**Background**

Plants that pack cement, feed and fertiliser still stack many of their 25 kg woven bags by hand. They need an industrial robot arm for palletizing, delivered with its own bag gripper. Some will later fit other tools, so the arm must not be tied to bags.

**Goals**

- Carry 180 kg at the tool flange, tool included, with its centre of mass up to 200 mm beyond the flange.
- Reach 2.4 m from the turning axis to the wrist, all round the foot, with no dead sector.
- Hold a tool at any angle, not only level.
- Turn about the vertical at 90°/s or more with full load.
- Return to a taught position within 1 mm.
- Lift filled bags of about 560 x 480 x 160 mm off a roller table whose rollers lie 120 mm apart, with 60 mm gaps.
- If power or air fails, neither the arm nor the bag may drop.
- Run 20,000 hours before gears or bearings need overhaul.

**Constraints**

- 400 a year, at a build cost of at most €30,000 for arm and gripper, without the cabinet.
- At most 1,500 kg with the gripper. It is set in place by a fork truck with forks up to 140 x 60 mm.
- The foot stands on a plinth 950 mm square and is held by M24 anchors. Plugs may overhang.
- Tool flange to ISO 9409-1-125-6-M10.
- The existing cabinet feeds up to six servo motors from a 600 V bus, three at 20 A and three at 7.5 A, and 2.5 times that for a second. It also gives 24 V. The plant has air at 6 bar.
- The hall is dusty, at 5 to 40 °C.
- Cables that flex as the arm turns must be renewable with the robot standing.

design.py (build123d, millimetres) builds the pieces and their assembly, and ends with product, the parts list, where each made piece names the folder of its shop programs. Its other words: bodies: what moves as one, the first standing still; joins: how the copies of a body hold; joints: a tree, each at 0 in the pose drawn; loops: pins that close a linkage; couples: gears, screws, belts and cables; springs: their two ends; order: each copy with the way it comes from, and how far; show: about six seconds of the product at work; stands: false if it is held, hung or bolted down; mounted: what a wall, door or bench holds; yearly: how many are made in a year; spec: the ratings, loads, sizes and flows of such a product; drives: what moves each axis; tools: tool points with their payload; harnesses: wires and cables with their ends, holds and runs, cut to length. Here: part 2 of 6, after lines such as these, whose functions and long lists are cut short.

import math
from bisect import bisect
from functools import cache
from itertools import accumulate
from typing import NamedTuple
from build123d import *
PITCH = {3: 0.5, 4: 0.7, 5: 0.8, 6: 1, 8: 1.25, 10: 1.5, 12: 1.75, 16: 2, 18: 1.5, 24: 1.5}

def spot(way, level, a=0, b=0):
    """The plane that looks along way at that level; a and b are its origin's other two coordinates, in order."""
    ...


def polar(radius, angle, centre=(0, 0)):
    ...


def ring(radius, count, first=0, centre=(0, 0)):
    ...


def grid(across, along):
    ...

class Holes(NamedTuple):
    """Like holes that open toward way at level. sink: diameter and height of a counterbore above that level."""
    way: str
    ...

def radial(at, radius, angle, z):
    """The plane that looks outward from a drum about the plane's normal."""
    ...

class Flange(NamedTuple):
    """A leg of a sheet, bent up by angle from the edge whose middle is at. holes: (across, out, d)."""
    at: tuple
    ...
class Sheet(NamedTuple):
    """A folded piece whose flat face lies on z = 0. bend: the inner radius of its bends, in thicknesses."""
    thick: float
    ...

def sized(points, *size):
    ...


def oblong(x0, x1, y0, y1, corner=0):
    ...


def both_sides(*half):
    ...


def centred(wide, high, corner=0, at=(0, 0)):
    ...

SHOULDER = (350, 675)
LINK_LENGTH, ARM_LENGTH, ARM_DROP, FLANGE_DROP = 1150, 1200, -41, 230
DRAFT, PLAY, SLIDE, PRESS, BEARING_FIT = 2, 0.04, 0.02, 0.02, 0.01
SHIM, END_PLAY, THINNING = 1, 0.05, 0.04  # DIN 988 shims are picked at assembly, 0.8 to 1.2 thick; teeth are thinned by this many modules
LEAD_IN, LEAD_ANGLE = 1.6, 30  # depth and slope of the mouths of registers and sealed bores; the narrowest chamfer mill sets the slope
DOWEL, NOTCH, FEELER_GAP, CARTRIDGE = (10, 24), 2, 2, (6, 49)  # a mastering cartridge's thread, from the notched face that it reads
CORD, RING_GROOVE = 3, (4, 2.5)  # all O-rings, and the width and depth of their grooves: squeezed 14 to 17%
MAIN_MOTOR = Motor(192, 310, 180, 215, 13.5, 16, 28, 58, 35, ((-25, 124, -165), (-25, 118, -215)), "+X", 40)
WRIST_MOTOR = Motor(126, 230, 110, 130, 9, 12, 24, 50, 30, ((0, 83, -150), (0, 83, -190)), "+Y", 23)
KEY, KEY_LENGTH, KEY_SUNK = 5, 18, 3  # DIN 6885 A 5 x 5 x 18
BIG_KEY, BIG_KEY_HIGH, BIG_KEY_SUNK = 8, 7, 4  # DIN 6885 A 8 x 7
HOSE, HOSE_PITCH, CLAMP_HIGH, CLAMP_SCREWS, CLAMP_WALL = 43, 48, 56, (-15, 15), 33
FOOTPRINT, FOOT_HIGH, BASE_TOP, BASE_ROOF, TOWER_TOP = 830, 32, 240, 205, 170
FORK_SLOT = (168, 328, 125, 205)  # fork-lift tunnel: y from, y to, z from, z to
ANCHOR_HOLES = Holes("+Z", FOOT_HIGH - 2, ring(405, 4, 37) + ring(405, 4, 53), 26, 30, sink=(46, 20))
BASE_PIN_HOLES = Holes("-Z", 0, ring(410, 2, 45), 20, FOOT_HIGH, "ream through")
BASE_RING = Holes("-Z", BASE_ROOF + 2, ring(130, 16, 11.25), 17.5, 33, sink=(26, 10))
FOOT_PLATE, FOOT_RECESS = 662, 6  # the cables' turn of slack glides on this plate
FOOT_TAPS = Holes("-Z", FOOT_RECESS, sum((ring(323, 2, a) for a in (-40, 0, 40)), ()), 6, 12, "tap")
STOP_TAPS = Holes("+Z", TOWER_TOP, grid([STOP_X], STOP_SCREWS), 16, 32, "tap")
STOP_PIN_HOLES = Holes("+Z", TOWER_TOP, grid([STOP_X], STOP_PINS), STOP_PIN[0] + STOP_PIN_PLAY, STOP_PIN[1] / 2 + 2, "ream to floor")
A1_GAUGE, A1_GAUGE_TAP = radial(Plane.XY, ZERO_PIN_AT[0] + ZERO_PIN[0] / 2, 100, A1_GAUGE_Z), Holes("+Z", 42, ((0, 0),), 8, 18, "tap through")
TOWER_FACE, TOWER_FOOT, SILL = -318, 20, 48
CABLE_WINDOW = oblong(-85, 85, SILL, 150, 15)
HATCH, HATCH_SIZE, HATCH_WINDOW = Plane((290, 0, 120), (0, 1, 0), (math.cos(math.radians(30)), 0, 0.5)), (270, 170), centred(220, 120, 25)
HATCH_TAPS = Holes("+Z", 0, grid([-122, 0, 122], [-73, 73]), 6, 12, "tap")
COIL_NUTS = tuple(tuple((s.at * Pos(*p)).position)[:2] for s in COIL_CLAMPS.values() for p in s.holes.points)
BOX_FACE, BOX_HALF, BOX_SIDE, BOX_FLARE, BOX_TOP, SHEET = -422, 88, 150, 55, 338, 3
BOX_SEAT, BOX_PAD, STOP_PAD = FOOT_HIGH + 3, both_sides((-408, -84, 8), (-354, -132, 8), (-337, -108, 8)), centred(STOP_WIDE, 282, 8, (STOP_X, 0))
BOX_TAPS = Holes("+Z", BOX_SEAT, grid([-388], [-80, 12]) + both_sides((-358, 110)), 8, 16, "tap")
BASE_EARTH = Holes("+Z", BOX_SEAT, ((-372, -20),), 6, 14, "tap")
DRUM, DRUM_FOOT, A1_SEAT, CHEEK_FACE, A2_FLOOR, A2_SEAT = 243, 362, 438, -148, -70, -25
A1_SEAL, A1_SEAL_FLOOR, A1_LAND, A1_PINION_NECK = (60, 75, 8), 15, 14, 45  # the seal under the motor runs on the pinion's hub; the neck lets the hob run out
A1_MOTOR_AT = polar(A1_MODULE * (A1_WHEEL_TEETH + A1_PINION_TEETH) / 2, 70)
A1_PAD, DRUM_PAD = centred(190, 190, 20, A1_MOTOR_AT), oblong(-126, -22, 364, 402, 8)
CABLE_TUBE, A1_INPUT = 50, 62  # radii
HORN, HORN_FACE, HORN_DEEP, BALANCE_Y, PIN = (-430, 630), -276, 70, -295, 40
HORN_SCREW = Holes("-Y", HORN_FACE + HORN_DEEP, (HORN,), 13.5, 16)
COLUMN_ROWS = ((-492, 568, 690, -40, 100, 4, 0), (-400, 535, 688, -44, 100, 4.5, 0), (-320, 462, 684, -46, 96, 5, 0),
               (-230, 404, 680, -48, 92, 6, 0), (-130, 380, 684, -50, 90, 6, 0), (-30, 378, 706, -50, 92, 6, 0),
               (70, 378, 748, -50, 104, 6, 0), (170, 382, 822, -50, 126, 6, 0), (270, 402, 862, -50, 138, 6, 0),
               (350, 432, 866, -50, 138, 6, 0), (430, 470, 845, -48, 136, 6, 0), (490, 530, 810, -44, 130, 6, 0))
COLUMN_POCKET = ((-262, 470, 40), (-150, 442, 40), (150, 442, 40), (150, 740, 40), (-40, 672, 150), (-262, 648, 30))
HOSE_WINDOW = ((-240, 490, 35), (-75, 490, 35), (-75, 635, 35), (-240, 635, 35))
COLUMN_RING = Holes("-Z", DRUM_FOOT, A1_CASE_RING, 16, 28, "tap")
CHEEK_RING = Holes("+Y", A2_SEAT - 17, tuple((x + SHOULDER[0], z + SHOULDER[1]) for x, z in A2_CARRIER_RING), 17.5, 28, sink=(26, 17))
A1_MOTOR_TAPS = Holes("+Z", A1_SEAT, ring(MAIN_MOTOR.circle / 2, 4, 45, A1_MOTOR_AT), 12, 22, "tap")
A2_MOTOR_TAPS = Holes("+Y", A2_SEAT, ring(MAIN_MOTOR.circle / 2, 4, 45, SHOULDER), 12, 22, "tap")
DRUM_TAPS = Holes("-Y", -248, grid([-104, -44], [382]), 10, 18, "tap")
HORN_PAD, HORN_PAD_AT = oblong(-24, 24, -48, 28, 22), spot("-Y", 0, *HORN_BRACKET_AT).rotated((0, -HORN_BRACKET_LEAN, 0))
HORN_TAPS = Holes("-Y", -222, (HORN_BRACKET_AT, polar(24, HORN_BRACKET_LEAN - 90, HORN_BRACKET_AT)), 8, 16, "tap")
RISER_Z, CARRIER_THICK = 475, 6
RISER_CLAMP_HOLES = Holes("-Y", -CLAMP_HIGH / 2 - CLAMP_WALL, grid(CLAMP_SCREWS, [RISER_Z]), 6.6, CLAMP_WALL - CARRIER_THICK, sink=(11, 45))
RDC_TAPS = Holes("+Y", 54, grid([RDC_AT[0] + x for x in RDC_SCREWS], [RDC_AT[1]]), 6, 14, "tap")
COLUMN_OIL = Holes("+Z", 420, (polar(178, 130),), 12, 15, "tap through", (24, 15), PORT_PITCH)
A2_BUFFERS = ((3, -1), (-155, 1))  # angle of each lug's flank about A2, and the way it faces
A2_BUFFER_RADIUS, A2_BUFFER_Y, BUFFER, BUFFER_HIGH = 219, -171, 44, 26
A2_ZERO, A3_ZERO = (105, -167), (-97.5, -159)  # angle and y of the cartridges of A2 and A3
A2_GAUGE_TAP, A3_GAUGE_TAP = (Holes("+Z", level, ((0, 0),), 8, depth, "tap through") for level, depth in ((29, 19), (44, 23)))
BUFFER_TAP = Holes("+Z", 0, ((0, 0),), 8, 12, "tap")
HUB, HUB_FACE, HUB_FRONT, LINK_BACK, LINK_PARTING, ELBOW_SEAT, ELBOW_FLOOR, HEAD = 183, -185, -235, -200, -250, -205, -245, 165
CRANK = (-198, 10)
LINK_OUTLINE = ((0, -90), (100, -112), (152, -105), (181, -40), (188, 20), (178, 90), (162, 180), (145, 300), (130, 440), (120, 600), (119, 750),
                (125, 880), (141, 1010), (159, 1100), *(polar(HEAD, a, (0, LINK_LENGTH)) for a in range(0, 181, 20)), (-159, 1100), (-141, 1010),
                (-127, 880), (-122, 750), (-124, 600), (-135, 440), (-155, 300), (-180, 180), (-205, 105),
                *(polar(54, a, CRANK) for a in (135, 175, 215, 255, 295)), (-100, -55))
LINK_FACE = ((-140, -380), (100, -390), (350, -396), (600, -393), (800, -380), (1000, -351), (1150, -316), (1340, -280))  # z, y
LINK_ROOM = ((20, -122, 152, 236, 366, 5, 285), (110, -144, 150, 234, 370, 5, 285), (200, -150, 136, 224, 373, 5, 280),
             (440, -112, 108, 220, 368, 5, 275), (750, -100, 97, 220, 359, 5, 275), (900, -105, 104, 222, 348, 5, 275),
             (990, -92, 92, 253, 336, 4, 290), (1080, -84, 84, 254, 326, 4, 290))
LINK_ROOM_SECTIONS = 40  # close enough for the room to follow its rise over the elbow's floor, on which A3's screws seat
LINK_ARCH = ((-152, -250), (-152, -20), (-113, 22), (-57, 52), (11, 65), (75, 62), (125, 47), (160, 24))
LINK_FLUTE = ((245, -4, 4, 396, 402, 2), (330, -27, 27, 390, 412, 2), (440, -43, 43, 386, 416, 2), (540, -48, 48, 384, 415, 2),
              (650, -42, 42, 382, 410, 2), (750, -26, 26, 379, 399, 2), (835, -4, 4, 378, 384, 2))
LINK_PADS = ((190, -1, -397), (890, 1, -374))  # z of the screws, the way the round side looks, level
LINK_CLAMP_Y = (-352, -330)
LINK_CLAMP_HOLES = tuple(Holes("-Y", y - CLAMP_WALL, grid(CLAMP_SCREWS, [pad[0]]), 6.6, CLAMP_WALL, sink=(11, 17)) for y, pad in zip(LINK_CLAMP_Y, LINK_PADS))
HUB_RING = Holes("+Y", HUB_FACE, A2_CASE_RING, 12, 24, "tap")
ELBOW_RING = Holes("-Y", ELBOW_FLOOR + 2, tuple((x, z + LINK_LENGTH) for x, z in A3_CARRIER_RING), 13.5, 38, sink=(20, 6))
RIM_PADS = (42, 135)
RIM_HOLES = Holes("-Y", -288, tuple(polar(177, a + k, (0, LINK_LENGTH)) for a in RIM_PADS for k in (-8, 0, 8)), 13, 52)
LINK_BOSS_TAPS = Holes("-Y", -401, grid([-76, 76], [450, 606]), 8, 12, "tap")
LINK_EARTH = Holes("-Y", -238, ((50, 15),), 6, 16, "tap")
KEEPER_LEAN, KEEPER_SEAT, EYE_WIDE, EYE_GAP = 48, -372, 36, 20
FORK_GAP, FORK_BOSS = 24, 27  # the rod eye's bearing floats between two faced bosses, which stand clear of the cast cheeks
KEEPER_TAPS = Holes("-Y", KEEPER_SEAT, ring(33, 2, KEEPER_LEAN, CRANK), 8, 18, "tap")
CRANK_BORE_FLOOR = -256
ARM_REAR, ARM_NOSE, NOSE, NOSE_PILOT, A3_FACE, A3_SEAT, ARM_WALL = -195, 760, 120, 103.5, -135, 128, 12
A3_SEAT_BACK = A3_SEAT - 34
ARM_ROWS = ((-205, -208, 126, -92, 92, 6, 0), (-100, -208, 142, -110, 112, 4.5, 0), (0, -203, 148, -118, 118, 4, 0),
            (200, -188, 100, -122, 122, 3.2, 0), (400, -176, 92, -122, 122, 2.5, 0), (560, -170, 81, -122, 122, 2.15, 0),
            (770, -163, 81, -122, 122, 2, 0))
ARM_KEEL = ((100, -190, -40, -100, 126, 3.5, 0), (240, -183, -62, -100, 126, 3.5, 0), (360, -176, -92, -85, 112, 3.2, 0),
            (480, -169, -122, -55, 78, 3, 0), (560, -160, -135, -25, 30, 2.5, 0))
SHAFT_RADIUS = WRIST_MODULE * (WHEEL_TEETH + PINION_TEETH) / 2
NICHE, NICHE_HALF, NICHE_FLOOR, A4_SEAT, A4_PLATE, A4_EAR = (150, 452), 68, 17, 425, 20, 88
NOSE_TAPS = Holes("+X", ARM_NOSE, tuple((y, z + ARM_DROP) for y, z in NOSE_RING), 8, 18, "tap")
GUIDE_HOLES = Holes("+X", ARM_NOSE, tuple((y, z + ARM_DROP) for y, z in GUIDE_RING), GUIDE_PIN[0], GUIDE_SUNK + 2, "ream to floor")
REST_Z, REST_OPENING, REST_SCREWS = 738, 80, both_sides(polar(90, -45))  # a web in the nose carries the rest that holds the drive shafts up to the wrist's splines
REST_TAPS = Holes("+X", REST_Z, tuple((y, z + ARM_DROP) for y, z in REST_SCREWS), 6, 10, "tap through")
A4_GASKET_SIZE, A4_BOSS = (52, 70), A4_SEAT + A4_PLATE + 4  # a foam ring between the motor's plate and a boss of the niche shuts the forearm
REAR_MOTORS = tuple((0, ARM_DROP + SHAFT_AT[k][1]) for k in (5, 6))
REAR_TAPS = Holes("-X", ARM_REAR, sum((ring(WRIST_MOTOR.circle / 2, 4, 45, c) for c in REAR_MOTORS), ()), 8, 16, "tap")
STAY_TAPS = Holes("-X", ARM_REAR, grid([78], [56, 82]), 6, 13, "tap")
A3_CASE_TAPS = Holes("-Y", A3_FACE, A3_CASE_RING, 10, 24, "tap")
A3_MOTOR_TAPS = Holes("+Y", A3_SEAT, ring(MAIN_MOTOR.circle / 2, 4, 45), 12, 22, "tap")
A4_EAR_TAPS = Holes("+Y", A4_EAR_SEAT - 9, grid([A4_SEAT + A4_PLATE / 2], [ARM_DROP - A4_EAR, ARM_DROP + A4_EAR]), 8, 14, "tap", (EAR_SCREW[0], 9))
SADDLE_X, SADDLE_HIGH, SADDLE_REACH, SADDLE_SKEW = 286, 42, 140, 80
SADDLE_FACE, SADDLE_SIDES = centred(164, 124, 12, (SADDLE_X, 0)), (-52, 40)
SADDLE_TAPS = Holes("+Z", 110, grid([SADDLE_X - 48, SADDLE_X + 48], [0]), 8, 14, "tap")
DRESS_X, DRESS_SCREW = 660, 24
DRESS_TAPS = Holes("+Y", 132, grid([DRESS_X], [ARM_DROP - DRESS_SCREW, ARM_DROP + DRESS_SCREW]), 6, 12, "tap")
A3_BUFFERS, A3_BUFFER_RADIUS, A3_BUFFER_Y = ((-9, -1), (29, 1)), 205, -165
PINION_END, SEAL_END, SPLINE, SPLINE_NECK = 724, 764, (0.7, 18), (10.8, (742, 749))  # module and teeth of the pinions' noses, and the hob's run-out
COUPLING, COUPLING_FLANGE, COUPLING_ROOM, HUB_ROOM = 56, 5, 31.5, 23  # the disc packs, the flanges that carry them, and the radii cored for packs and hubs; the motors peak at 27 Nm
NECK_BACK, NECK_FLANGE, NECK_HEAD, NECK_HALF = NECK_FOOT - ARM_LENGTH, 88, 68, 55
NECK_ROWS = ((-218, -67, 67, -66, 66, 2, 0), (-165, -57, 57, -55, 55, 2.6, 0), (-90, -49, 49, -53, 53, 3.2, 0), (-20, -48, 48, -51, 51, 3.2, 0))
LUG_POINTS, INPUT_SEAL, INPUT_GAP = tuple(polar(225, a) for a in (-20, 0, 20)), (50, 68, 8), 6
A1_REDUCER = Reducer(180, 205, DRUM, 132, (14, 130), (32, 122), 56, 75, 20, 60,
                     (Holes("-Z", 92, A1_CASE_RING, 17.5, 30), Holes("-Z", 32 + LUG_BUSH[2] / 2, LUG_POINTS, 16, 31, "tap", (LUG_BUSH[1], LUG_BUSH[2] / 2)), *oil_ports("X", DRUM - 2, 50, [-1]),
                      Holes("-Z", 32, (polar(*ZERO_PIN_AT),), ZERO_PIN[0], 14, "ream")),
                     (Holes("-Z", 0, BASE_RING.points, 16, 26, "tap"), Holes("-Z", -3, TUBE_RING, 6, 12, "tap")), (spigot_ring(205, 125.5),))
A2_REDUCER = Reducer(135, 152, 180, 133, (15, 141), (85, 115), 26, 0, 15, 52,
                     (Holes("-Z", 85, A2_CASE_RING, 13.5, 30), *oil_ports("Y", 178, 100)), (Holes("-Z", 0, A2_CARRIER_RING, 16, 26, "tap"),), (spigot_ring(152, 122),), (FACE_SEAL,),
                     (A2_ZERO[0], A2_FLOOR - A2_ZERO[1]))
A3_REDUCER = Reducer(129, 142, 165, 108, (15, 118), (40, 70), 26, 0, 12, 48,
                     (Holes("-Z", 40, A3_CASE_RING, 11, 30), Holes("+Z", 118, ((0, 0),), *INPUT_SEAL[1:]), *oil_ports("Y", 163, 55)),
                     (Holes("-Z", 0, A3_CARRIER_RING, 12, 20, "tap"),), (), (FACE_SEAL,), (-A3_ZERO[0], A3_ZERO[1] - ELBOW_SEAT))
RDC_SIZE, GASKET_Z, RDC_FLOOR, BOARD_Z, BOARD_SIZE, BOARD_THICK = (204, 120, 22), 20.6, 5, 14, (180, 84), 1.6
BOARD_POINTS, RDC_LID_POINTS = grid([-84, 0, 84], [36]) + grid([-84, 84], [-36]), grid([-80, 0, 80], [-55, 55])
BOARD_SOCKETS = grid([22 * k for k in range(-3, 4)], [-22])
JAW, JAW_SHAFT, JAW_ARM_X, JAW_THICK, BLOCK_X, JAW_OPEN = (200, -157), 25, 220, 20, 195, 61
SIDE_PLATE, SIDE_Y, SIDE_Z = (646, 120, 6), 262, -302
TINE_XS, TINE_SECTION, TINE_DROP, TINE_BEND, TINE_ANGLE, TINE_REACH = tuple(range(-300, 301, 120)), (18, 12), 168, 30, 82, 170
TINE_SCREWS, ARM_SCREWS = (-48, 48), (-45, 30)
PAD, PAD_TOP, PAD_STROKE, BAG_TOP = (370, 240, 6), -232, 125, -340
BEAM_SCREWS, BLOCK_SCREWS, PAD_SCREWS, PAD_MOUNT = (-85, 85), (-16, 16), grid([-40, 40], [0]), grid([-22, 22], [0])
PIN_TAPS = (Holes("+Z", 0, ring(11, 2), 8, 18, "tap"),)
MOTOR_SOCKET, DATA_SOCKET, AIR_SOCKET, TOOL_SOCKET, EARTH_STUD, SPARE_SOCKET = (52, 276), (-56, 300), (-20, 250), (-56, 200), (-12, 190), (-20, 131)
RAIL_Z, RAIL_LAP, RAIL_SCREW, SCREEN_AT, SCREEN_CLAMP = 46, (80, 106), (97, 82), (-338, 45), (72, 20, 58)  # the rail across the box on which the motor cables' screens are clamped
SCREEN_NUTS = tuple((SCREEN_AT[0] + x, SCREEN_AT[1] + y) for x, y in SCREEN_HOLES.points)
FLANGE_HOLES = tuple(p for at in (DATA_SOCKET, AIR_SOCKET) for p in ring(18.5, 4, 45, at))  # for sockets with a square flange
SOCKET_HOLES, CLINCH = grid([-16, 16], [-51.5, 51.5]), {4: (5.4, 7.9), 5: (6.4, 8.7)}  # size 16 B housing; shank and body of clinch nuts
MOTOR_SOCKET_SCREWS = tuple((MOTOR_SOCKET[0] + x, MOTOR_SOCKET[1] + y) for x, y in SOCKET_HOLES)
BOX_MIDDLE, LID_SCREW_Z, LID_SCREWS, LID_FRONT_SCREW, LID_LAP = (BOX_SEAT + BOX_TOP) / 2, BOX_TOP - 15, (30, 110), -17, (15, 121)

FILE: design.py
CONNECTION_BOX = Sheet(SHEET, oblong(-BOX_HALF, BOX_HALF, BOX_SEAT, BOX_TOP),
                       sized([DATA_SOCKET, AIR_SOCKET, TOOL_SOCKET, SPARE_SOCKET], 20.5) + sized([EARTH_STUD], 8.5) + sized(MOTOR_SOCKET_SCREWS, CLINCH[4][0]) + ((LID_FRONT_SCREW, LID_SCREW_Z, 5.5),)
                       + sized(FLANGE_HOLES, 3.2),
                       tuple(Flange((s * BOX_HALF, BOX_MIDDLE), 90 - s * 90, BOX_TOP - BOX_SEAT, BOX_FLARE, BOX_SIDE,
                                    sized((*grid([s * (BOX_MIDDLE - LID_SCREW_Z)], LID_SCREWS), (s * (BOX_MIDDLE - RAIL_SCREW[1]), RAIL_SCREW[0])), 5.5)) for s in (1, -1)),
                       (centred(36, 86, 3, MOTOR_SOCKET),))


def by_side(along, inward=0):
    """The place that lies so far along the box's side from its bend, and so far in from its inner face."""
    return polar(along, 90 - BOX_FLARE, polar(inward - SHEET, -BOX_FLARE, (BOX_FACE + 2 * SHEET, BOX_HALF)))


def wall_corner(z):
    """Where the box's back wall, which leans with the tower's face, meets its side at that height."""
    x = TOWER_FACE - WALL_GAP - SHEET + (z - TOWER_FOOT) * math.tan(math.radians(DRAFT))
    return by_side((x - by_side(0)[0]) / math.sin(math.radians(BOX_FLARE)))


FOAM, WALL_GAP, LID_STUDS = 6, 4, both_sides((-294, 148))  # the box's two gaskets are squeezed by a third
LID_EARTH = (-345, 5)  # a flush stud under the lid
WALL_TOP = BOX_TOP - SHEET - WALL_GAP
FOOT_SHEET = Sheet(2, centred(FOOT_PLATE, FOOT_PLATE, FOOT_PLATE / 2), sized(FOOT_TAPS.points, 6.6) + sized(COIL_NUTS, CLINCH[5][0]))
HATCH_COVER = Sheet(SHEET, centred(*HATCH_SIZE, 12), sized(HATCH_TAPS.points, 6.6))
HATCH_GASKET = HATCH_COVER._replace(thick=FOAM, windows=(HATCH_WINDOW,))
# The carrier hangs from the column through the cable tube and holds the coil's inner end level, so that A1 winds the cables and does not wring them
CARRIER_KNEE, CARRIER_REACH, CARRIER_SKEW = 119, 135, -15
MOUTH_CLAMP, MOUTH_LEAN = (-4, 198), -15
CARRIER_EDGE = (22, CARRIER_KNEE), (30, 205, 20), (22, 228, 20), (22, RISER_Z - 30, 20), (25, RISER_Z - 16, 20), (25, RISER_Z + 16, 4)
CABLE_CARRIER = Sheet(CARRIER_THICK, (*CARRIER_EDGE, *((-x, *p) for x, *p in CARRIER_EDGE[::-1])), sized(grid(CLAMP_SCREWS, [RISER_Z]) + ring(CLAMP_SCREWS[1], 2, MOUTH_LEAN, MOUTH_CLAMP), 6.6),
                      (Flange((0, CARRIER_KNEE), -90, 44, -90, CARRIER_REACH + 28, sized(ring(CLAMP_SCREWS[1], 2, 90 + CARRIER_SKEW, (0, CARRIER_REACH)), 6.6)),), bend=1.6)
BOX_FLOOR = Sheet(SHEET, both_sides(wall_corner(BOX_SEAT), by_side(0), (BOX_FACE + SHEET, BOX_HALF)), sized(BOX_TAPS.points, 9) + sized(BASE_EARTH.points, 6.6))
BOX_WALL = Sheet(SHEET, tuple((s * wall_corner(z)[1], z) for s, z in ((-1, BOX_SEAT), (1, BOX_SEAT), (1, WALL_TOP), (-1, WALL_TOP))), windows=(CABLE_WINDOW,))
WALL_GASKET = Sheet(FOAM, oblong(-100, 100, BOX_SEAT + 1, 165, 12), windows=(CABLE_WINDOW,))
LID_FRONT, LID_SIDE = BOX_FACE + 3 * SHEET, by_side(sum(LID_LAP) / 2, 2 * SHEET)
BOX_LID = Sheet(SHEET, (*both_sides((-222, 135, 8), by_side(145, 2 * SHEET), by_side(2, 2 * SHEET), (LID_FRONT, 80)), (-262, 0, 200)), sized(LID_STUDS, 8.5) + sized([LID_EARTH], 6),
                (*(Flange((LID_SIDE[0], s * LID_SIDE[1]), s * (180 - BOX_FLARE), LID_LAP[1] - LID_LAP[0], -90, 17,
                          sized(grid([s * (along - sum(LID_LAP) / 2) for along in LID_SCREWS], [9]), CLINCH[5][0])) for s in (1, -1)),
                 Flange((LID_FRONT, LID_FRONT_SCREW), 180, 80, -90, 17, ((0, 9, CLINCH[5][0]),))))
LID_GASKET = Sheet(FOAM, (*both_sides((BOX_FACE + SHEET - 0.5, BOX_HALF), *(by_side(*p) for p in ((0, -0.5), (LID_LAP[0], -0.5), (LID_LAP[0], 4), (LID_LAP[1], 4), (LID_LAP[1], -0.5), (134, -0.5)))),
                          *((BOX_FACE + SHEET + x, LID_FRONT_SCREW + y) for x, y in ((-0.5, -40), (4, -40), (4, 40), (-0.5, 40)))),
                   windows=(centred(50, 26, 12, (LID_EARTH[0] - 12, LID_EARTH[1])),))  # it fills the gaps between the lid's flanges
RAIL_END = by_side(sum(RAIL_LAP) / 2, 2 * SHEET)
SCREEN_RAIL = Sheet(SHEET, both_sides(*(by_side(along, 2 * SHEET) for along in RAIL_LAP[::-1])), sized(SCREEN_NUTS, CLINCH[5][0]),
                    tuple(Flange((RAIL_END[0], s * RAIL_END[1]), s * (180 - BOX_FLARE), RAIL_LAP[1] - RAIL_LAP[0], 90, 40,
                                 ((s * (RAIL_SCREW[0] - sum(RAIL_LAP) / 2), RAIL_SCREW[1] - RAIL_Z - 2 * SHEET, CLINCH[5][0]),)) for s in (1, -1)))
MEDIA_LEAN, MEDIA_REACH, MEDIA_SOCKETS = 30, 140, grid([17, -17], [24])  # here the gripper's cable and hose part from the arm's
MEDIA_BRACKET = Sheet(4, both_sides((-MEDIA_REACH, -35), (24, -35, 8)), sized(ring(DRESS_SCREW, 2, 90 - MEDIA_LEAN), 6.6), (Flange((-MEDIA_REACH, 0), 180, 70, 90, 43, sized(MEDIA_SOCKETS, 20.5)),))
DRUM_CLAMP = 66
DRUM_BRACKET = Sheet(5, oblong(-48, 48, -16, 16, 3), sized(grid([-30, 30], [-2]), 11),
                     (Flange((0, 16), 90, 44, 90, 98, then=(Flange((0, 98), 90, 44, -90, 112, sized(grid([0], [DRUM_CLAMP + y for y in CLAMP_SCREWS]), 6.6)),)),), bend=1.6)
HORN_BRACKET = Sheet(4, ((14, -150), (14, 16), (-18, 16, 8), (-18, -40, 20), (-6, -150, 4)), sized(grid([-4], [0, -24]), 9),
                     (Flange((14, -67), 0, 166, 90, 55, sized(grid([-8 + y for y in CLAMP_SCREWS], [32]), 6.6)),))
SADDLE = Sheet(4, ((-64, -42), (64, -42), (64, 30, 20), (20, SADDLE_REACH), (-20, SADDLE_REACH), (-64, 30, 20)), sized([(x - SADDLE_X, y) for x, y in SADDLE_TAPS.points], 9),
               (Flange((0, SADDLE_REACH), 90, 40, -90, 80, sized(grid([0], [54 + y for y in CLAMP_SCREWS]), 6.6)),
                Flange((0, -42), -90, 128, 90, SADDLE_HIGH - 16, then=(Flange((0, SADDLE_HIGH - 16), 90, 60, -90, 60, sized([polar(r, 90 + SADDLE_SKEW, (0, 32)) for r in CLAMP_SCREWS], 6.6)),)),))
RDC_LID = Sheet(2, centred(*RDC_SIZE[:2], 6), sized(RDC_LID_POINTS, 4.5), (Flange((RDC_SIZE[0] / 2, -22), 0, 40, 90, 70, then=(Flange((0, 70), 90, 14, -90, 44),)),),  # the cables are tied to its finger
                tuple(centred(17, 33, 2, p) for p in BOARD_SOCKETS))
RDC_GASKET = Sheet(2, centred(195, 99, 7), windows=tuple(centred(11.5, 30, 1, p) for p in BOARD_SOCKETS))  # squeezed 30%; it hugs the sockets
STAY_TOP, STAY_TIES = 92, (225, 185)
CABLE_STAY = Sheet(5, ((68, 46, 6), (110, 46, 30), (245, 68, 6), (245, STAY_TOP, 6), (68, STAY_TOP, 6)), sized(STAY_TAPS.points, 6.6),
                   tuple(Flange((y, STAY_TOP), 90, 14, 90, 30) for y in STAY_TIES))
REST_SLOT = both_sides((96, -34, 4), (100, -20.5, 2), (SHAFT_RADIUS - 20.5, -20.5, 20))  # 1.5 clear of a coupling's hub, whose funnel catches 7
SHAFT_REST = Sheet(6, tuple((*polar(y, a + 90, polar(x, a)), r) for a in (-90, 0, 90) for x, y, r in (*REST_SLOT, (72, 72, 20)))[:-1], sized(REST_SCREWS, 6.6) + ((10, 0, 60),))
A4_GASKET = Sheet(FOAM, centred(A4_GASKET_SIZE[1], A4_GASKET_SIZE[1], A4_GASKET_SIZE[1] / 2), ((0, 0, A4_GASKET_SIZE[0]),))
HORN_KEEPER = Sheet(5, centred(96, 96, 48), sized(PIN_TAPS[0].points, 9))
CRANK_KEEPER = Sheet(5, centred(88, 42, 21), sized(PIN_TAPS[0].points + ring(33, 2), 9))
SIDE_SHEET = Sheet(SIDE_PLATE[2], centred(*SIDE_PLATE[:2], 3), sized(grid(TINE_XS, TINE_SCREWS) + grid([-JAW_ARM_X, JAW_ARM_X], ARM_SCREWS), 9))
PAD_SHEET = Sheet(PAD[2], centred(*PAD[:2], 25), sized(PAD_SCREWS, 9))


# ======== Features that many pieces share ========
ADD, CUT = Mode.ADD, Mode.SUBTRACT


def outline(points):
    """A face through corners (x, y), each with an optional radius, or a chamfer if that is negative."""
    corners = []
    for before, here, after in zip([points[-1], *points], points, [*points[1:], points[0]]):
        p, size = Vector(here[:2]), here[2] if len(here) > 2 else 0
        u, v = (Vector(before[:2]) - p).normalized(), (Vector(after[:2]) - p).normalized()
        half = math.acos(max(-1, min(1, u.dot(v)))) / 2
        reach = size / math.tan(half) if size > 0 else -size
        crown = p + (u + v).normalized() * (size / math.sin(half) - size) if size > 0 else None
        corners.append((p + u * reach, crown, p + v * reach))
    edges = []
    for (a, crown, b), following in zip(corners, corners[1:] + corners[:1]):
        if (b - a).length > 1e-6:
            edges.append(Edge.make_line(a, b) if crown is None else Edge.make_three_point_arc(a, crown, b))
        if (following[0] - b).length > 1e-6:
            edges.append(Edge.make_line(b, following[0]))
    face = Face(Wire(edges))
    return face if face.normal_at().Z > 0 else Face(Wire([e.reversed() for e in edges[::-1]]))


def egg(radius, low, lean, corner):
    """A round head about the origin, whose flanks lean in down to y = low."""
    half = lambda y: radius / math.cos(math.radians(lean)) + y * math.tan(math.radians(lean))
    return (half(low), low, corner), (half(radius), radius, radius - 2), (-half(radius), radius, radius - 2), (-half(low), low, corner)


def prism(points, high, at=Plane.XY, mode=ADD):
    extrude(at * outline(points), high, dir=at.z_dir, mode=mode)


def turned(points, at=Plane.XY, mode=ADD):
    """Revolves a profile of (radius, z) about the plane's normal."""
    revolve(at * (Plane.XZ * outline(points)), Axis(at.origin, at.z_dir), mode=mode)


def disc(radius, z0, z1, at=Plane.XY, mode=ADD, bore=0):
    turned(oblong(bore, radius, z0, z1), at, mode)


def recess(at, *steps):
    """Bores (diameter, depth) steps into a face."""
    for d, depth in steps:
        disc(d / 2, -depth, 0, at, CUT)


def mouths(bores):
    """The plane and the diameter at which each of the bores opens."""
    return tuple((at, steps[0][0]) for at, steps in bores)


def lead_ins(*openings):
    for at, d in openings:
        turned([(0, -LEAD_IN), (d / 2, -LEAD_IN), (d / 2 + LEAD_IN * math.tan(math.radians(LEAD_ANGLE)), 0), (0, 0)], at, CUT)


def zero_notch(at):
    """The 90 degree notch into which a mastering cartridge's feeler drops."""
    turned([(0, -NOTCH), (NOTCH + 1, 1), (0, 1)], at, CUT)


def gauge_tap(at, hole):
    recess(at.offset(hole.level), (hole.d, hole.depth))


def drafted(points, high, at=Plane.XY, edge=0, draft=DRAFT):
    """A solid that rises from the plane with foundry draft, its top edge rounded."""
    with BuildPart() as block:
        extrude(outline(points), high, taper=draft)
        if edge:
            fillet(block.faces().sort_by(Axis.Z)[-1].edges(), edge)
    return at * block.part


def across(points, near, far, edge=0, parting=0):
    """A drafted solid of outline (x, z), from y = near to y = far, widest at the parting."""
    flipped = [(p[0], -p[1], *p[2:]) for p in points]
    return drafted(points, parting - near, spot("-Y", parting), edge) + drafted(flipped, far - parting, spot("+Y", parting), edge)


def boss(at, radius, deep, edge=0, draft=DRAFT, mode=ADD):
    """A cast boss whose face lies on the plane."""
    turned([(0, -deep), (radius + deep * math.tan(math.radians(draft)), -deep), (radius, 0, edge), (0, 0)], at, mode)


def drill(*patterns):
    """Cuts Holes."""
    for h in patterns:
        r, core, floor = h.d / 2, h.core / 2, -h.depth - h.run_out
        top = [(0, h.sink[1]), (h.sink[0] / 2, h.sink[1]), (h.sink[0] / 2, 0)] if h.sink else [(0, 0)]
        pilot = [(core, -h.depth), (core, floor)] if h.run_out else []
        cutter = Solid.revolve(Plane.XZ * outline([*top, (r, 0), (r, -h.depth), *pilot, (0, floor)]), 360, Axis.Z)
        with Locations(*h.planes()):
            add(cutter, mode=CUT)


def groove_span(seal):
    wide, deep = RING_GROOVE
    return sorted((seal.z, seal.z - seal.face * deep)) if seal.face else (seal.z - wide / 2, seal.z + wide / 2)


def grooves(*seals):
    for seal in seals:
        disc(seal.bore / 2 + RING_GROOVE[0 if seal.face else 1], *groove_span(seal), mode=CUT, bore=seal.bore / 2)


def key_seat(d, z, wide=KEY, sunk=KEY_SUNK, long=KEY_LENGTH):
    """The seat of a key on the +x side of a shaft along z."""
    prism(centred(wide, long, wide / 2), sunk + 1, spot("+X", d / 2 - sunk, 0, z), CUT)


def keyway_reach(d, wide):
    return d / 2 + (KEY - KEY_SUNK if wide == KEY else BIG_KEY_HIGH - BIG_KEY_SUNK) + 0.3


def keyed_bore(d, z0, z1, wide=KEY, at=Plane.XY):
    """A hub's bore with a lead-in at each end and its keyway on +x."""
    r = d / 2
    turned([(0, z0), (r + 0.5, z0), (r, z0 + 0.5), (r, z1 - 0.5), (r + 0.5, z1), (0, z1)], at, CUT)
    prism(oblong(0, keyway_reach(d, wide), -wide / 2, wide / 2), z1 - z0, at.offset(z0), CUT)


def hexagon(flats):
    return ring(flats / math.sqrt(3), 6)


def flank(module, teeth, backlash):
    """(radius, half the tooth's angle) up a 20 degree involute flank: root, start, middle, tip."""
    pitch, pressure = module * teeth / 2, math.radians(20)
    base, root, tip = pitch * math.cos(pressure), pitch - 1.25 * module, pitch + module
    involute = lambda a: math.tan(a) - a
    half = lambda r: math.degrees((math.pi * module / 2 - backlash) / 2 / pitch + involute(pressure) - involute(math.acos(min(1, base / r))))
    return [(r, half(r)) for r in (root, max(base, root), pitch, tip)]


def spur(module, teeth, z0, z1, mode=ADD):
    """Adds a toothed disc with one tooth on +x, or cuts the hub that it slides into."""
    steps, edges = flank(module, teeth, THINNING * module if mode == ADD else 0), []
    for k in range(teeth):
        rise, fall = ([polar(r, 360 * k / teeth + s * a) for r, a in steps] for s in (-1, 1))
        edges += [Edge.make_three_point_arc(*rise[1:]), Edge.make_line(rise[3], fall[3]), Edge.make_three_point_arc(*fall[:0:-1]),
                  Edge.make_line(fall[0], polar(steps[0][0], 360 * (k + 1) / teeth - steps[0][1]))]
        if steps[1][0] > steps[0][0]:
            edges += [Edge.make_line(*rise[:2]), Edge.make_line(*fall[1::-1])]
    extrude(Pos(0, 0, z0) * Face(Wire(edges)), z1 - z0, dir=(0, 0, 1), mode=mode)


def cross_section(x, y0, y1, z0, z1, n, mid, slope):
    """The outline across X at x: y0 to y1 wide at height mid, z0 to z1 high. n: 2 an ellipse, 6 nearly square."""
    y, half, edges = (y0 + y1) / 2, (y1 - y0) / 2, []
    turns = [k * math.pi / 200 for k in range(201)]
    rise = [math.sin(t) ** (2 / n) if 0 < k < 200 else 0 for k, t in enumerate(turns)]
    for high in (z1 - mid, z0 - mid):
        lean = min(slope * abs(high), 0.6 * half)
        fine = [(x, y + (half - lean * r) * math.copysign(abs(math.cos(t)) ** (2 / n), math.cos(t)), mid + high * r) for t, r in zip(turns, rise)]
        run = [0, *accumulate(map(math.dist, fine, fine[1:]))]
        spots = [(bisect(run, s := run[-1] * k / 12) - 1, s) for k in range(1, 12)]
        inner = [Vector(fine[i]) + (Vector(fine[i + 1]) - fine[i]) * ((s - run[i]) / (run[i + 1] - run[i])) for i, s in spots]
        ways = [Vector(0, -lean, way * high).normalized() * (run[-1] / 12) for way in (1, -1)]
        edges.append(Edge.make_spline([Vector(fine[0]), *inner, Vector(fine[-1])], ways, parameters=list(range(13)), scale=False))
    return Wire(edges)


def evenly(rows, count):
    """Rows at even steps, on curves that pass through the given ones and never overshoot them."""
    steps = [math.hypot(b[0] - a[0], max(abs(v - u) for u, v in zip(a[1:5], b[1:5]))) for a, b in zip(rows, rows[1:])]
    rates = [[(v - u) / h for u, v in zip(a, b)] for a, b, h in zip(rows, rows[1:], steps)]
    slopes = [rates[0], *([2 * p * q / (p + q) if p * q > 0 else 0 for p, q in zip(a, b)] for a, b in zip(rates, rates[1:])), rates[-1]]
    for i in range(count):
        s, k = i * sum(steps) / (count - 1), 0
        while k < len(steps) - 1 and s > steps[k]:
            s, k = s - steps[k], k + 1
        t, h = s / steps[k], steps[k]
        yield [(1 + 2 * t) * (1 - t) ** 2 * a + t * (1 - t) ** 2 * h * p + t * t * (3 - 2 * t) * b + t * t * (t - 1) * h * q
               for a, b, p, q in zip(rows[k], rows[k + 1], slopes[k], slopes[k + 1])]


def flowing(rows, at=Plane.XZ, wall=0, count=20):
    """A smooth solid along the plane's X through rows (x, y0, y1, z0, z1, n, mid); with wall, the room inside it."""
    rows = [(r[0], r[1] + wall, r[2] - wall, r[3] + wall, r[4] - wall, r[5], r[6] if len(r) > 6 else (r[3] + r[4]) / 2) for r in rows]
    return Solid.make_loft([at * cross_section(*r, math.tan(math.radians(1.5))) for r in evenly(rows, count)])


def contour(points, y, inset):
    """A closed smooth curve through (x, z) points that run anticlockwise, drawn in by inset."""
    moved = []
    for before, here, after in zip([points[-1], *points], points, [*points[1:], points[0]]):
        way = ((Vector(here) - before).normalized() + (Vector(after) - here).normalized()).normalized()
        moved.append(Vector(here[0] - way.Y * inset, y, here[1] + way.X * inset))
    run = [0, *accumulate(map(math.dist, points, [*points[1:], points[0]]))]
    return Wire([Edge.make_spline(moved, periodic=True, parameters=run)])


def buffer_seat(centre, radius, y, angle, way):
    """The place of a buffer on the drafted, radial flank of a stop lug."""
    tx, tz = polar(way, angle + 90)
    x, z = polar(radius, angle, centre)
    slope = math.tan(math.radians(DRAFT))
    return Plane((x + tx * y * slope, y, z + tz * y * slope), z_dir=(tx, -slope, tz))


def buffer_taps(seats):
    d, tapped = BUFFER_TAP.d, BUFFER_TAP.depth
    for seat in seats:
        recess(seat, (d, tapped), (d - PITCH[d], tapped + 3 * PITCH[d]))


A2_BUFFER_SEATS = [buffer_seat(SHOULDER, A2_BUFFER_RADIUS, A2_BUFFER_Y, *b) for b in A2_BUFFERS]
A3_BUFFER_SEATS = [buffer_seat((0, 0), A3_BUFFER_RADIUS, A3_BUFFER_Y, *b) for b in A3_BUFFERS]
A2_GAUGE = radial(spot("-Y", 0, *SHOULDER), A2_REDUCER.flange, A2_ZERO[0], -A2_ZERO[1])
A3_GAUGE = radial(spot("-Y", 0, 0, LINK_LENGTH), A3_REDUCER.flange, A3_ZERO[0], -A3_ZERO[1])
FORK_FACES = spot("-Y", BALANCE_Y + EYE_GAP, *CRANK), spot("+Y", BALANCE_Y - EYE_GAP, *CRANK)
ALONG_LINK = Plane((0, 0, 0), (0, 0, 1), (0, -1, 0))  # X up the link arm, Y toward its rear, Z toward its face


def legs(sheet, flanges=None, on=Location()):
    """Each flange of a sheet with the place where its bend starts, the height of the bend's axis, and the place of its flat leg."""
    for f in sheet.flanges if flanges is None else flanges:
        start, axis = on * Pos(*f.at) * Rot(0, 0, f.heading - 90), (1 + sheet.bend if f.angle > 0 else -sheet.bend) * sheet.thick
        leg = start * Pos(0, 0, axis) * Rot(f.angle, 0, 0) * Pos(0, 0, -axis)
        yield f, start, axis, leg
        yield from legs(sheet, f.then, leg)


def folded(sheet):
    with BuildPart() as piece:
        prism(sheet.rim, sheet.thick)
        for f, start, axis, leg in legs(sheet):
            edge = start * (Plane.XZ * outline(oblong(-f.wide / 2, f.wide / 2, 0, sheet.thick)))
            revolve(edge, Axis((0, 0, axis), (math.copysign(1, f.angle), 0, 0)).located(start), abs(f.angle))
            prism(oblong(-f.wide / 2, f.wide / 2, 0, f.length), sheet.thick, Plane(leg))
        for at, holes in [(Location(), sheet.holes), *((leg, f.holes) for f, _, _, leg in legs(sheet))]:
            for x, y, d in holes:
                disc(d / 2, 0, sheet.thick, Plane(at * Pos(x, y)), CUT)
        for window in sheet.windows:
            prism(window, sheet.thick, mode=CUT)
    return piece.part


def revolved(points, *holes, seals=()):
    """A plain turned piece."""
    with BuildPart() as piece:
        turned(points)
        drill(*holes)
        grooves(*seals)
    return piece.part


# ======== Castings. Each skin takes the stock that the foundry leaves on its machined faces ========
def base_skin(stock=0):
    with BuildPart() as skin:
        wide = FOOTPRINT + 2 * stock * math.tan(math.radians(DRAFT))
        add(drafted(centred(wide, wide, 330), FOOT_HIGH + stock, Plane.XY.offset(-stock), 6))
        turned([(0, 10), (345, 10), (212, 228, 20), (200, 228), (199, BASE_TOP + stock), (0, BASE_TOP + stock)])
        add(drafted(centred(430, 796, 120), 214, Plane.XY.offset(16), 24, 13))
        add(drafted(oblong(-40, 40, -325, -262, 5), 6, Plane.XY.offset(226)))  # pad for a label
        add(drafted(centred(26, 16, 3), 24, Plane(A1_GAUGE.offset(A1_GAUGE_TAP.level - 8).origin - (0, 0, 16), A1_GAUGE.x_dir)))  # holds A1's cartridge
        prism(oblong(BOX_FACE, TOWER_FACE + 2, -112, 112), SILL, Plane.XY.offset(FOOT_HIGH), CUT)
        add(drafted(oblong(TOWER_FACE, -150, -150, 150, 20), TOWER_TOP - TOWER_FOOT - 4, Plane.XY.offset(TOWER_FOOT)))  # carries the stop
        add(drafted(STOP_PAD, 10 + stock, Plane.XY.offset(TOWER_TOP - 10)))
        add(drafted(BOX_PAD, BOX_SEAT + stock - 20, Plane.XY.offset(20)))
        for s in (1, -1):
            prism(oblong(s * FORK_SLOT[0], s * FORK_SLOT[1], *FORK_SLOT[2:], 16), 600, spot("+X", -300), CUT)
        prism(CABLE_WINDOW, 130, spot("+X", -345), CUT)
        with BuildPart():  # the hatch's frame
            add(drafted(oblong(150, 342, -146, 146, 8), 184, Plane.XY.offset(TOWER_FOOT)))
            split(bisect_by=HATCH, keep=Keep.BOTTOM)
        prism(HATCH_WINDOW, 85, HATCH.offset(-80), CUT)
    return skin.part


def base_room():
    """The hollow foot, in which the cables take up A1's turn"""
    with BuildPart() as room:
        turned([(0, -20), (314, -20), (312, FOOT_HIGH, 20), (206, BASE_ROOF, 15), (72, BASE_ROOF), (70, BASE_TOP + 30), (0, BASE_TOP + 30)])
        add(drafted(centred(416, 782, 112), 128, Plane.XY.offset(-20), 10, 13))
        for s in (1, -1):
            prism(oblong(s * (FORK_SLOT[0] - 16), s * 400, FORK_SLOT[2] - 16, 260, 25), 700, spot("+X", -350), CUT)
    return room.part

@cache
def make_base():
    with BuildPart() as base:
        add(base_skin())
        add(base_room(), mode=CUT)
        recess(spot("+Z", BASE_TOP), (2 * A1_REDUCER.spigot, 40))
        recess(spot("-Z", 0), (FOOT_PLATE + 2, FOOT_RECESS))
        lead_ins((spot("+Z", BASE_TOP), 2 * A1_REDUCER.spigot))
        drill(ANCHOR_HOLES, BASE_PIN_HOLES, BASE_RING, STOP_TAPS, STOP_PIN_HOLES, BOX_TAPS, BASE_EARTH, FOOT_TAPS)
        with Locations(HATCH):
            drill(HATCH_TAPS)
        gauge_tap(A1_GAUGE, A1_GAUGE_TAP)
    return base.part


def column_skin(stock=0):
    (x, z), cheek = HORN, spot("-Y", 0, *SHOULDER)
    nose = [(x - 62 * math.cos(a), z - 61 * math.sin(a), z + 60 * math.sin(a), *COLUMN_ROWS[0][3:]) for a in map(math.radians, (20, 40, 60, 80))]
    with BuildPart() as skin:
        turned([(0, DRUM_FOOT - stock), (DRUM, DRUM_FOOT - stock), (DRUM, 416, 22), (120, 433, 200), (0, 433)])
        add(flowing([*nose, *COLUMN_ROWS[1:]]))
        turned([(0, -56), (211, -56, 14), (215, 0), (209, -CHEEK_FACE, 8), (0, -CHEEK_FACE)], cheek)
        turned([(0, -44), (64, -44, 14), (68, 0), (62, 200), (48, 255), (27, 258), (26, stock - HORN_FACE), (0, stock - HORN_FACE)], spot("-Y", 0, *HORN))
        with BuildPart() as gusset:
            add(across(oblong(-450, -150, 660, 700, 6), -240, 10))
            prism([(-455, 20), (-455, -236), (-330, -236, 30), (-140, -70), (-140, 20)], 60, Plane.XY.offset(650), Mode.INTERSECT)
        add(across([(10, 700), (10, 846, 32), (90, 846, 32), (200, 760)], -60, 20, 6))  # lifting eye
        (front, _), (rear, _) = A2_BUFFERS
        add(across([polar(195, front, SHOULDER), (*polar(268, front, SHOULDER), 9), (*polar(240, 30, SHOULDER), 200), polar(212, 60, SHOULDER), polar(195, 45, SHOULDER), polar(195, 22, SHOULDER)], -146, 30))
        add(across([(*polar(196, front, SHOULDER), 8), (*polar(268, front, SHOULDER), 9), (*polar(236, 24, SHOULDER), 30), (*polar(196, 24, SHOULDER), 8)], -195, 10))
        add(across([(*polar(r, a, SHOULDER), 9) for r, a in ((193, rear), (193, rear - 12), (264, rear - 10), (264, rear))], -195, 10))
        mx, my = A1_MOTOR_AT
        prism([(mx - 104, 30), (mx + 104, 30), (mx + 98, my + 98, 20), (mx - 98, my + 98, 20)], A1_SEAT - 411, Plane.XY.offset(408))
        prism(A1_PAD, 5 + stock, Plane.XY.offset(A1_SEAT - 5))
        add(drafted(DRUM_PAD, stock - DRUM_TAPS.level - 190, spot("-Y", -190)))
        add(drafted(HORN_PAD, stock - HORN_TAPS.level, HORN_PAD_AT))
        for rim, proud, start in ((oblong(0, 90, 372, 396, 8), 2, -220), (oblong(102, 178, 374, 392, 8), 5, -160)):
            with BuildPart():  # a pad and a rib on the drum
                add(drafted(rim, 72, spot("-Y", start)))
                disc(DRUM + proud, DRUM_FOOT, A1_SEAT, mode=Mode.INTERSECT)
        add(across(oblong(215, 314, 424, 500, 10), CHEEK_FACE + 8, -90, 4, -100))  # step under the cheek
        ear = A2_GAUGE.offset(A2_GAUGE_TAP.level - 9).origin
        add(drafted(centred(18, 26, 4), 38, spot("-Y", ear.Y + 27, ear.X, ear.Z).rotated((0, -A2_ZERO[0], 0))))  # holds A2's cartridge
        for at in RDC_TAPS.planes(stock):
            boss(at, 12, 40)
    return skin.part


def column_room(stock=0):
    """The far side is open: a pocket for the cables and the A2 motor, and the hoses' window"""
    with BuildPart() as room:
        add(drafted(COLUMN_POCKET, 128, spot("-Y", 58), 12))
        add(drafted([(-362, 536, 16), (-280, 470, 16), (-280, 590, 12), (-316, 590, 12), (-316, 660, 16), (-362, 660, 16)], 128, spot("-Y", 58), 6))
        turned([(0, -58), (36, -58), (27, 190, 12), (0, 190)], spot("-Y", 0, *HORN))
        turned([(0, -58), (192, -58), (188, 4 - A2_SEAT, 8), (139, 4 - A2_SEAT), (138.6, -A2_SEAT - stock), (0, -A2_SEAT - stock)], spot("-Y", 0, *SHOULDER))
        add(drafted([(100, 444), (240, 436, 60), (315, 448, 7), (315, 472, 7), (205, 520, 150), (142, 630, 7), (100, 630)], 140, spot("-Y", 58)))
        add(drafted([(30, 650), (138, 650, 7), (140, 720, 80), (182, 806, 12), (30, 708, 12)], 126, spot("-Y", 58)))
        add(drafted(oblong(100, 290, 460, 725, 25), 76, spot("-Y", 58), 8))
        add(drafted(HOSE_WINDOW, 100, spot("-Y", -30)))
        add(drafted(oblong(-54, 54, -RISER_Z - 18, -RISER_Z + 18, 8), 45, spot("+Y", -45 - CLAMP_HIGH / 2 - CARRIER_THICK)), mode=CUT)
    return room.part


def cheek_room(stock=0):
    """The recess in which the A2 reducer's case turns."""
    with BuildPart() as room:
        turned([(0, 5 - A2_FLOOR), (186, 5 - A2_FLOOR, 8), (190, 200), (0, 200)], spot("-Y", 0, *SHOULDER))
    return room.part


COLUMN_BORES = ((spot("-Z", DRUM_FOOT), ((2 * A1_REDUCER.body, 10), (392, 43), (120, 55), (2 * CABLE_TUBE + 4, 84))),
                (spot("+Z", A1_SEAT, *A1_MOTOR_AT), ((MAIN_MOTOR.spigot, 5), (64, 35), (A1_SEAL[1], A1_SEAL_FLOOR))),
                (spot("+Y", A2_SEAT, *SHOULDER), ((MAIN_MOTOR.spigot, 5), (56, 46), (INPUT_SEAL[1], 18))),
                (spot("-Y", A2_FLOOR - 5, *SHOULDER), ((2 * A2_REDUCER.carrier, 5),)),
                (spot("-Y", HORN_FACE, *HORN), ((PIN, HORN_DEEP),)))
A1_SEAL_MOUTH = COLUMN_BORES[1][0].offset(-5), A1_SEAL[1]
LIFTING_EYE = Holes("-Y", -60, ((46, 812),), 25, 80)


@cache
def make_column():
    with BuildPart() as column:
        add(column_skin())
        add([column_room(), cheek_room()], mode=CUT)
        for at, steps in COLUMN_BORES:
            recess(at, *steps)
        drill(COLUMN_RING, CHEEK_RING, A1_MOTOR_TAPS, A2_MOTOR_TAPS, DRUM_TAPS, HORN_TAPS, RISER_CLAMP_HOLES, RDC_TAPS, COLUMN_OIL, LIFTING_EYE, HORN_SCREW)
        lead_ins(*mouths(COLUMN_BORES), A1_SEAL_MOUTH)
        buffer_taps(A2_BUFFER_SEATS)
        gauge_tap(A2_GAUGE, A2_GAUGE_TAP)
    return column.part


@cache
def link_beam():
    """The waisted beam with its arched face and rounded edges."""
    with BuildPart() as beam:
        for levels in (((LINK_PARTING, 0), (-325, 6), (-400, 20)), ((LINK_PARTING, 0), (-225, 2.5), (LINK_BACK, 8))):
            add(Solid.make_loft([contour(LINK_OUTLINE, *level) for level in levels]))
        with BuildSketch(spot("+X", -300)):
            with BuildLine():
                face = Spline([(y, z) for z, y in LINK_FACE])
                Polyline(face @ 1, (-450, LINK_FACE[-1][0]), (-450, LINK_FACE[0][0]), face @ 0)
            make_face()
        extrude(amount=600, mode=CUT)
        faces = beam.faces().sort_by(Axis.Y)
        fillet(faces[0].edges() + faces[-1].edges(), 8)
    return beam.part


def link_skin(stock=0):
    head = (0, LINK_LENGTH)
    with BuildPart() as skin:
        add(link_beam())
        with BuildSketch(spot("-Y", HUB_FRONT + 12)):  # the arch over the hub, where the hoses go in
            with BuildLine():
                arch = Spline(LINK_ARCH[1:])
                Polyline(arch @ 1, (158, -30), (120, -95), (120, LINK_ARCH[0][1]), LINK_ARCH[0], arch @ 0)
            make_face()
        extrude(amount=200, mode=CUT)
        prism([(-400, 36), (-330, -50, 150), (HUB_FRONT + 5, -112), (HUB_FRONT + 5, -200), (-400, -200)], 120, spot("+X", 100), CUT)
        turned([(0, -HUB_FACE - stock), (HUB - 1, -HUB_FACE - stock), (HUB + 1, -HUB_FRONT, 6), (156, -HUB_FRONT, 4), (150, -HUB_FRONT - 9, 4), (0, -HUB_FRONT - 9)], spot("-Y", 0))
        prism([(-290, -70), (-140, -70), (-140, 66, 40), (-290, 100)], 2 * FORK_GAP, spot("-Y", BALANCE_Y + FORK_GAP), CUT)  # fork for the rod eye
        for at in FORK_FACES:
            boss(at.offset(stock), FORK_BOSS, 10)
        add(flowing(LINK_FLUTE, ALONG_LINK), mode=CUT)
        for z, way, level in LINK_PADS:
            add(drafted([(-72, z - 22 * way, 6), (72, z - 22 * way, 6), (52, z + 30 * way, 45), (-52, z + 30 * way, 45)], 16, spot("-Y", level + 16), 2))
        for at in LINK_BOSS_TAPS.planes():
            boss(at, 14, 14, 2)
        boss(*LINK_EARTH.planes(stock), 11, 20)
        for a in RIM_PADS:
            corners = [(*polar(r, a + k, head), c) for r, k, c in ((152, -19, 0), (194, -13, 10), (195, 0, 150), (194, 13, 10), (152, 19, 0))]
            add(across(corners, RIM_HOLES.level, RIM_HOLES.level + RIM_HOLES.depth, parting=LINK_PARTING))
        add(across([polar(152, 72, head), (*polar(240, 83, head), 10), polar(152, 94, head)], -278, -222, parting=LINK_PARTING))  # lug on the crown
        turned([(0, -ELBOW_FLOOR), (139, -ELBOW_FLOOR, 6), (145, 400), (0, 400)], spot("-Y", 0, *head), CUT)
        add(drafted([(*polar(r, a + k, head), 7) for a in (10, 130, 250) for r, k in ((94, 0), (98, 30), (98, 60), (94, 90), (70, 96), (70, 114))], 9, spot("-Y", ELBOW_FLOOR + 3)))
        add(drafted([(*polar(r, a), c) for r, a, c in ((170, -66, 4), (244, -62, 10), (244, -54, 10), (170, -46, 4))], 36, spot("+Y", HUB_FRONT + 2)).mirror(Plane.XY))
        add(drafted([(*polar(r, a), 5) for r, a in ((186, -63), (242, -61.8), (242, -54.8), (186, -54.5))], 76, spot("+Y", HUB_FRONT + 5)).mirror(Plane.XY))  # meets the A2 buffers
        lug = ((192, 84, 8), (236, 84, 8), (234, 95.5, 5), (209, 95.3, 2), (209, 99.7, 2), (234, 99.5, 5), (236, 111, 8), (192, 111, 8))
        add(drafted([(*polar(r, a, (0, -LINK_LENGTH)), c) for r, a, c in lug], 58, spot("+Y", LINK_BACK - 8), 2))  # meets the A3 buffers, and holds A3's cartridge
    return skin.part


def link_room():
    with BuildPart() as room:
        add(flowing([(z, -x1, -x0, *rest) for z, x0, x1, *rest in LINK_ROOM], ALONG_LINK, count=LINK_ROOM_SECTIONS))
        for (z, _, _), y in zip(LINK_PADS, LINK_CLAMP_Y):  # seats of the hose clamps
            add(drafted(centred(108, 38, 8), 30, spot("+Y", y - 30, 0, z)), mode=CUT)
    return room.part


LINK_BORES = ((spot("+Y", HUB_FACE), ((2 * A2_REDUCER.body, 27),)),
              (spot("+Y", LINK_BACK, 0, LINK_LENGTH), ((2 * A3_REDUCER.carrier, LINK_BACK - ELBOW_SEAT),)),
              (spot("-Y", KEEPER_SEAT, *CRANK), ((PIN, CRANK_BORE_FLOOR - KEEPER_SEAT),)))
KEEPER_AT = spot("-Y", KEEPER_SEAT, *CRANK).rotated((0, -KEEPER_LEAN, 0))
KEEPER_RECESS, LUG_TRIM = centred(98, 76, 38), oblong(-20, 70, LINK_LENGTH + 192, LINK_LENGTH + 232, 12)


@cache
def make_link_arm():
    with BuildPart() as link:
        add(link_skin())
        add(link_room(), mode=CUT)
        prism(LUG_TRIM, 60, spot("-Y", -220), CUT)
        prism(KEEPER_RECESS, 30, KEEPER_AT, CUT)
        for at, steps in LINK_BORES:
            recess(at, *steps)
        lead_ins(*mouths(LINK_BORES))
        drill(HUB_RING, ELBOW_RING, RIM_HOLES, KEEPER_TAPS, LINK_BOSS_TAPS, LINK_EARTH, *LINK_CLAMP_HOLES)
        gauge_tap(A3_GAUGE, A3_GAUGE_TAP)
    return link.part


def motor_niche(grow=0):
    """The recess in the forearm's far side for the A4 motor"""
    x0, x1, half = NICHE[0] - grow - 5, NICHE[1] + grow + 5, NICHE_HALF + grow + 5
    return drafted(oblong(x0, x1, ARM_DROP - half, ARM_DROP + half, 16 + grow), 140 + grow, spot("-Y", NICHE_FLOOR + 140), 8 + grow)


def forearm_skin(stock=0):
    (low, _), (high, _) = A3_BUFFERS
    with BuildPart() as skin:
        add(flowing(ARM_ROWS))
        prism(oblong(ARM_REAR - stock, ARM_NOSE + stock, -300, 300), 600, Plane.XY.offset(-300), Mode.INTERSECT)
        add(flowing(ARM_KEEL))
        turned([(0, -A3_SEAT - stock), (138, -A3_SEAT - stock), (139, 10 - A3_SEAT), (169, -70, 60), (172, 0), (168, stock - A3_FACE), (0, stock - A3_FACE)], spot("-Y", 0))
        with BuildPart() as rib:  # carries the buffers
            turned([(174, -30), (285, -30), (280, 100), (240, 135, 60), (236, 191, 12), (178, 191, 8)], spot("-Y", 0))
            add(across([(*polar(r, a), c) for r, a, c in ((150, low, 0), (300, low, 0), (275, 12, 100), (230, high, 8), (150, high, 0))], -195, 35), mode=Mode.INTERSECT)
        add(across(oblong(SADDLE_X - 68, SADDLE_X + 72, 60, SADDLE_TAPS.level + 4, 8), *SADDLE_SIDES))
        add(across(oblong(334, 362, 36, 80, 9), -97, -50, 4, -60))  # rib beside the saddle
        with BuildPart():
            add(drafted(oblong(524, 746, -62, -12, 5), 12, spot("-Y", -115)))
            disc(NOSE + 3.5, 0, ARM_NOSE, spot("+X", 0, 0, ARM_DROP), Mode.INTERSECT)
        for at in A4_EAR_TAPS.planes(A4_EAR_TAPS.sink[1] + stock) + DRESS_TAPS.planes(stock):
            boss(at, 13, 70)
        add(motor_niche(), mode=CUT)
        disc(A4_GASKET_SIZE[1] / 2, A4_BOSS, NICHE[1] + 10, spot("+X", 0, SHAFT_RADIUS, ARM_DROP))
    return skin.part


def forearm_room(stock=0):
    """The hollow in which the three drive shafts run, open at the nose and at the elbow"""
    with BuildPart() as room:
        add(flowing(ARM_ROWS, wall=ARM_WALL))
        prism([(ARM_REAR + 26, -200), (ARM_NOSE - 32, -200), (ARM_NOSE - 32, 200), (135, 200), (125, A3_SEAT_BACK), (ARM_REAR + 26, A3_SEAT_BACK)], 600, Plane.XY.offset(-300), Mode.INTERSECT)
        disc(170, 94, 200, spot("-Y", 0), CUT)
        disc(A3_REDUCER.body - 4, 40, 160, spot("-Y", 0))
        disc(A3_REDUCER.body + 6, -50, 96, spot("-Y", 0))
        add(drafted([(*polar(r, a), 8) for r, a in ((192, -1), (228, -1), (220, 21), (192, 21))], 118, spot("-Y", -60), 5))
        add(motor_niche(9), mode=CUT)
        disc(REST_OPENING, ARM_NOSE - 60, ARM_NOSE, spot("+X", 0, 0, ARM_DROP))
        disc(NOSE_PILOT - 3, REST_Z + stock, ARM_NOSE + 30, spot("+X", 0, 0, ARM_DROP))
        for at in REAR_MOTORS:
            turned([(0, PINION_END - 40), (HUB_ROOM, PINION_END - 40), (COUPLING_ROOM, PINION_END - 16), (COUPLING_ROOM, PINION_END + 7), (HUB_ROOM, PINION_END + 7),
                    (HUB_ROOM, REST_Z + 4), (0, REST_Z + 4)], spot("+X", 0, *at))
        disc(COUPLING_ROOM, NICHE[1] + 15, ARM_NOSE + 30, spot("+X", 0, SHAFT_RADIUS, ARM_DROP))
        disc(25, A4_BOSS - 2, NICHE[1] + 30, spot("+X", 0, SHAFT_RADIUS, ARM_DROP))
    return room.part


FOREARM_BORES = ((spot("-Y", A3_FACE), ((2 * A3_REDUCER.body, 42),)),
                 (spot("+Y", A3_SEAT), ((MAIN_MOTOR.spigot, 5), (56, 36))),
                 (spot("+X", ARM_NOSE, 0, ARM_DROP), ((2 * NOSE_PILOT, ARM_NOSE - REST_Z),)),
                 *((spot("-X", ARM_REAR, *c), ((WRIST_MOTOR.spigot, 5), (COUPLING + 12, 28))) for c in REAR_MOTORS))


@cache
def make_forearm():
    with BuildPart() as arm:
        add(forearm_skin())
        add(forearm_room(), mode=CUT)
        prism(SADDLE_FACE, 10, spot("+Z", SADDLE_TAPS.level), CUT)
        for at, steps in FOREARM_BORES:
            recess(at, *steps)
        lead_ins(*mouths(FOREARM_BORES))
        drill(NOSE_TAPS, GUIDE_HOLES, REST_TAPS, REAR_TAPS, A3_CASE_TAPS, A3_MOTOR_TAPS, A4_EAR_TAPS, SADDLE_TAPS, DRESS_TAPS, STAY_TAPS)
        buffer_taps(A3_BUFFER_SEATS)
    return arm.part


def neck_skin(stock=0):
    with BuildPart() as skin:
        add(flowing(NECK_ROWS))
        turned([(0, NECK_BACK - stock), (NECK_FLANGE, NECK_BACK - stock), (NECK_FLANGE, NECK_BACK + 14, 3), (0, NECK_BACK + 18)], spot("+X", 0))
        turned([(0, -NECK_HALF - stock), (NECK_HEAD - 2, -NECK_HALF - stock), (NECK_HEAD, 0), (NECK_HEAD - 2, NECK_HALF + stock), (0, NECK_HALF + stock)], spot("-Y", 0))
        for z in (-30, 30):  # plain cast bosses
            boss(spot("-Y", -60, -186, z), 11, 30, 3)
    return skin.part


def neck_room():
    """The cored way for the wrist's shafts and mitre gears"""
    with BuildPart() as room:
        turned([(0, NECK_BACK - 20), (39, NECK_BACK - 20), (39, 10, 10), (0, 10)], spot("+X", 0))
        disc(30, -70, 70, spot("-Y", 0))
    return room.part
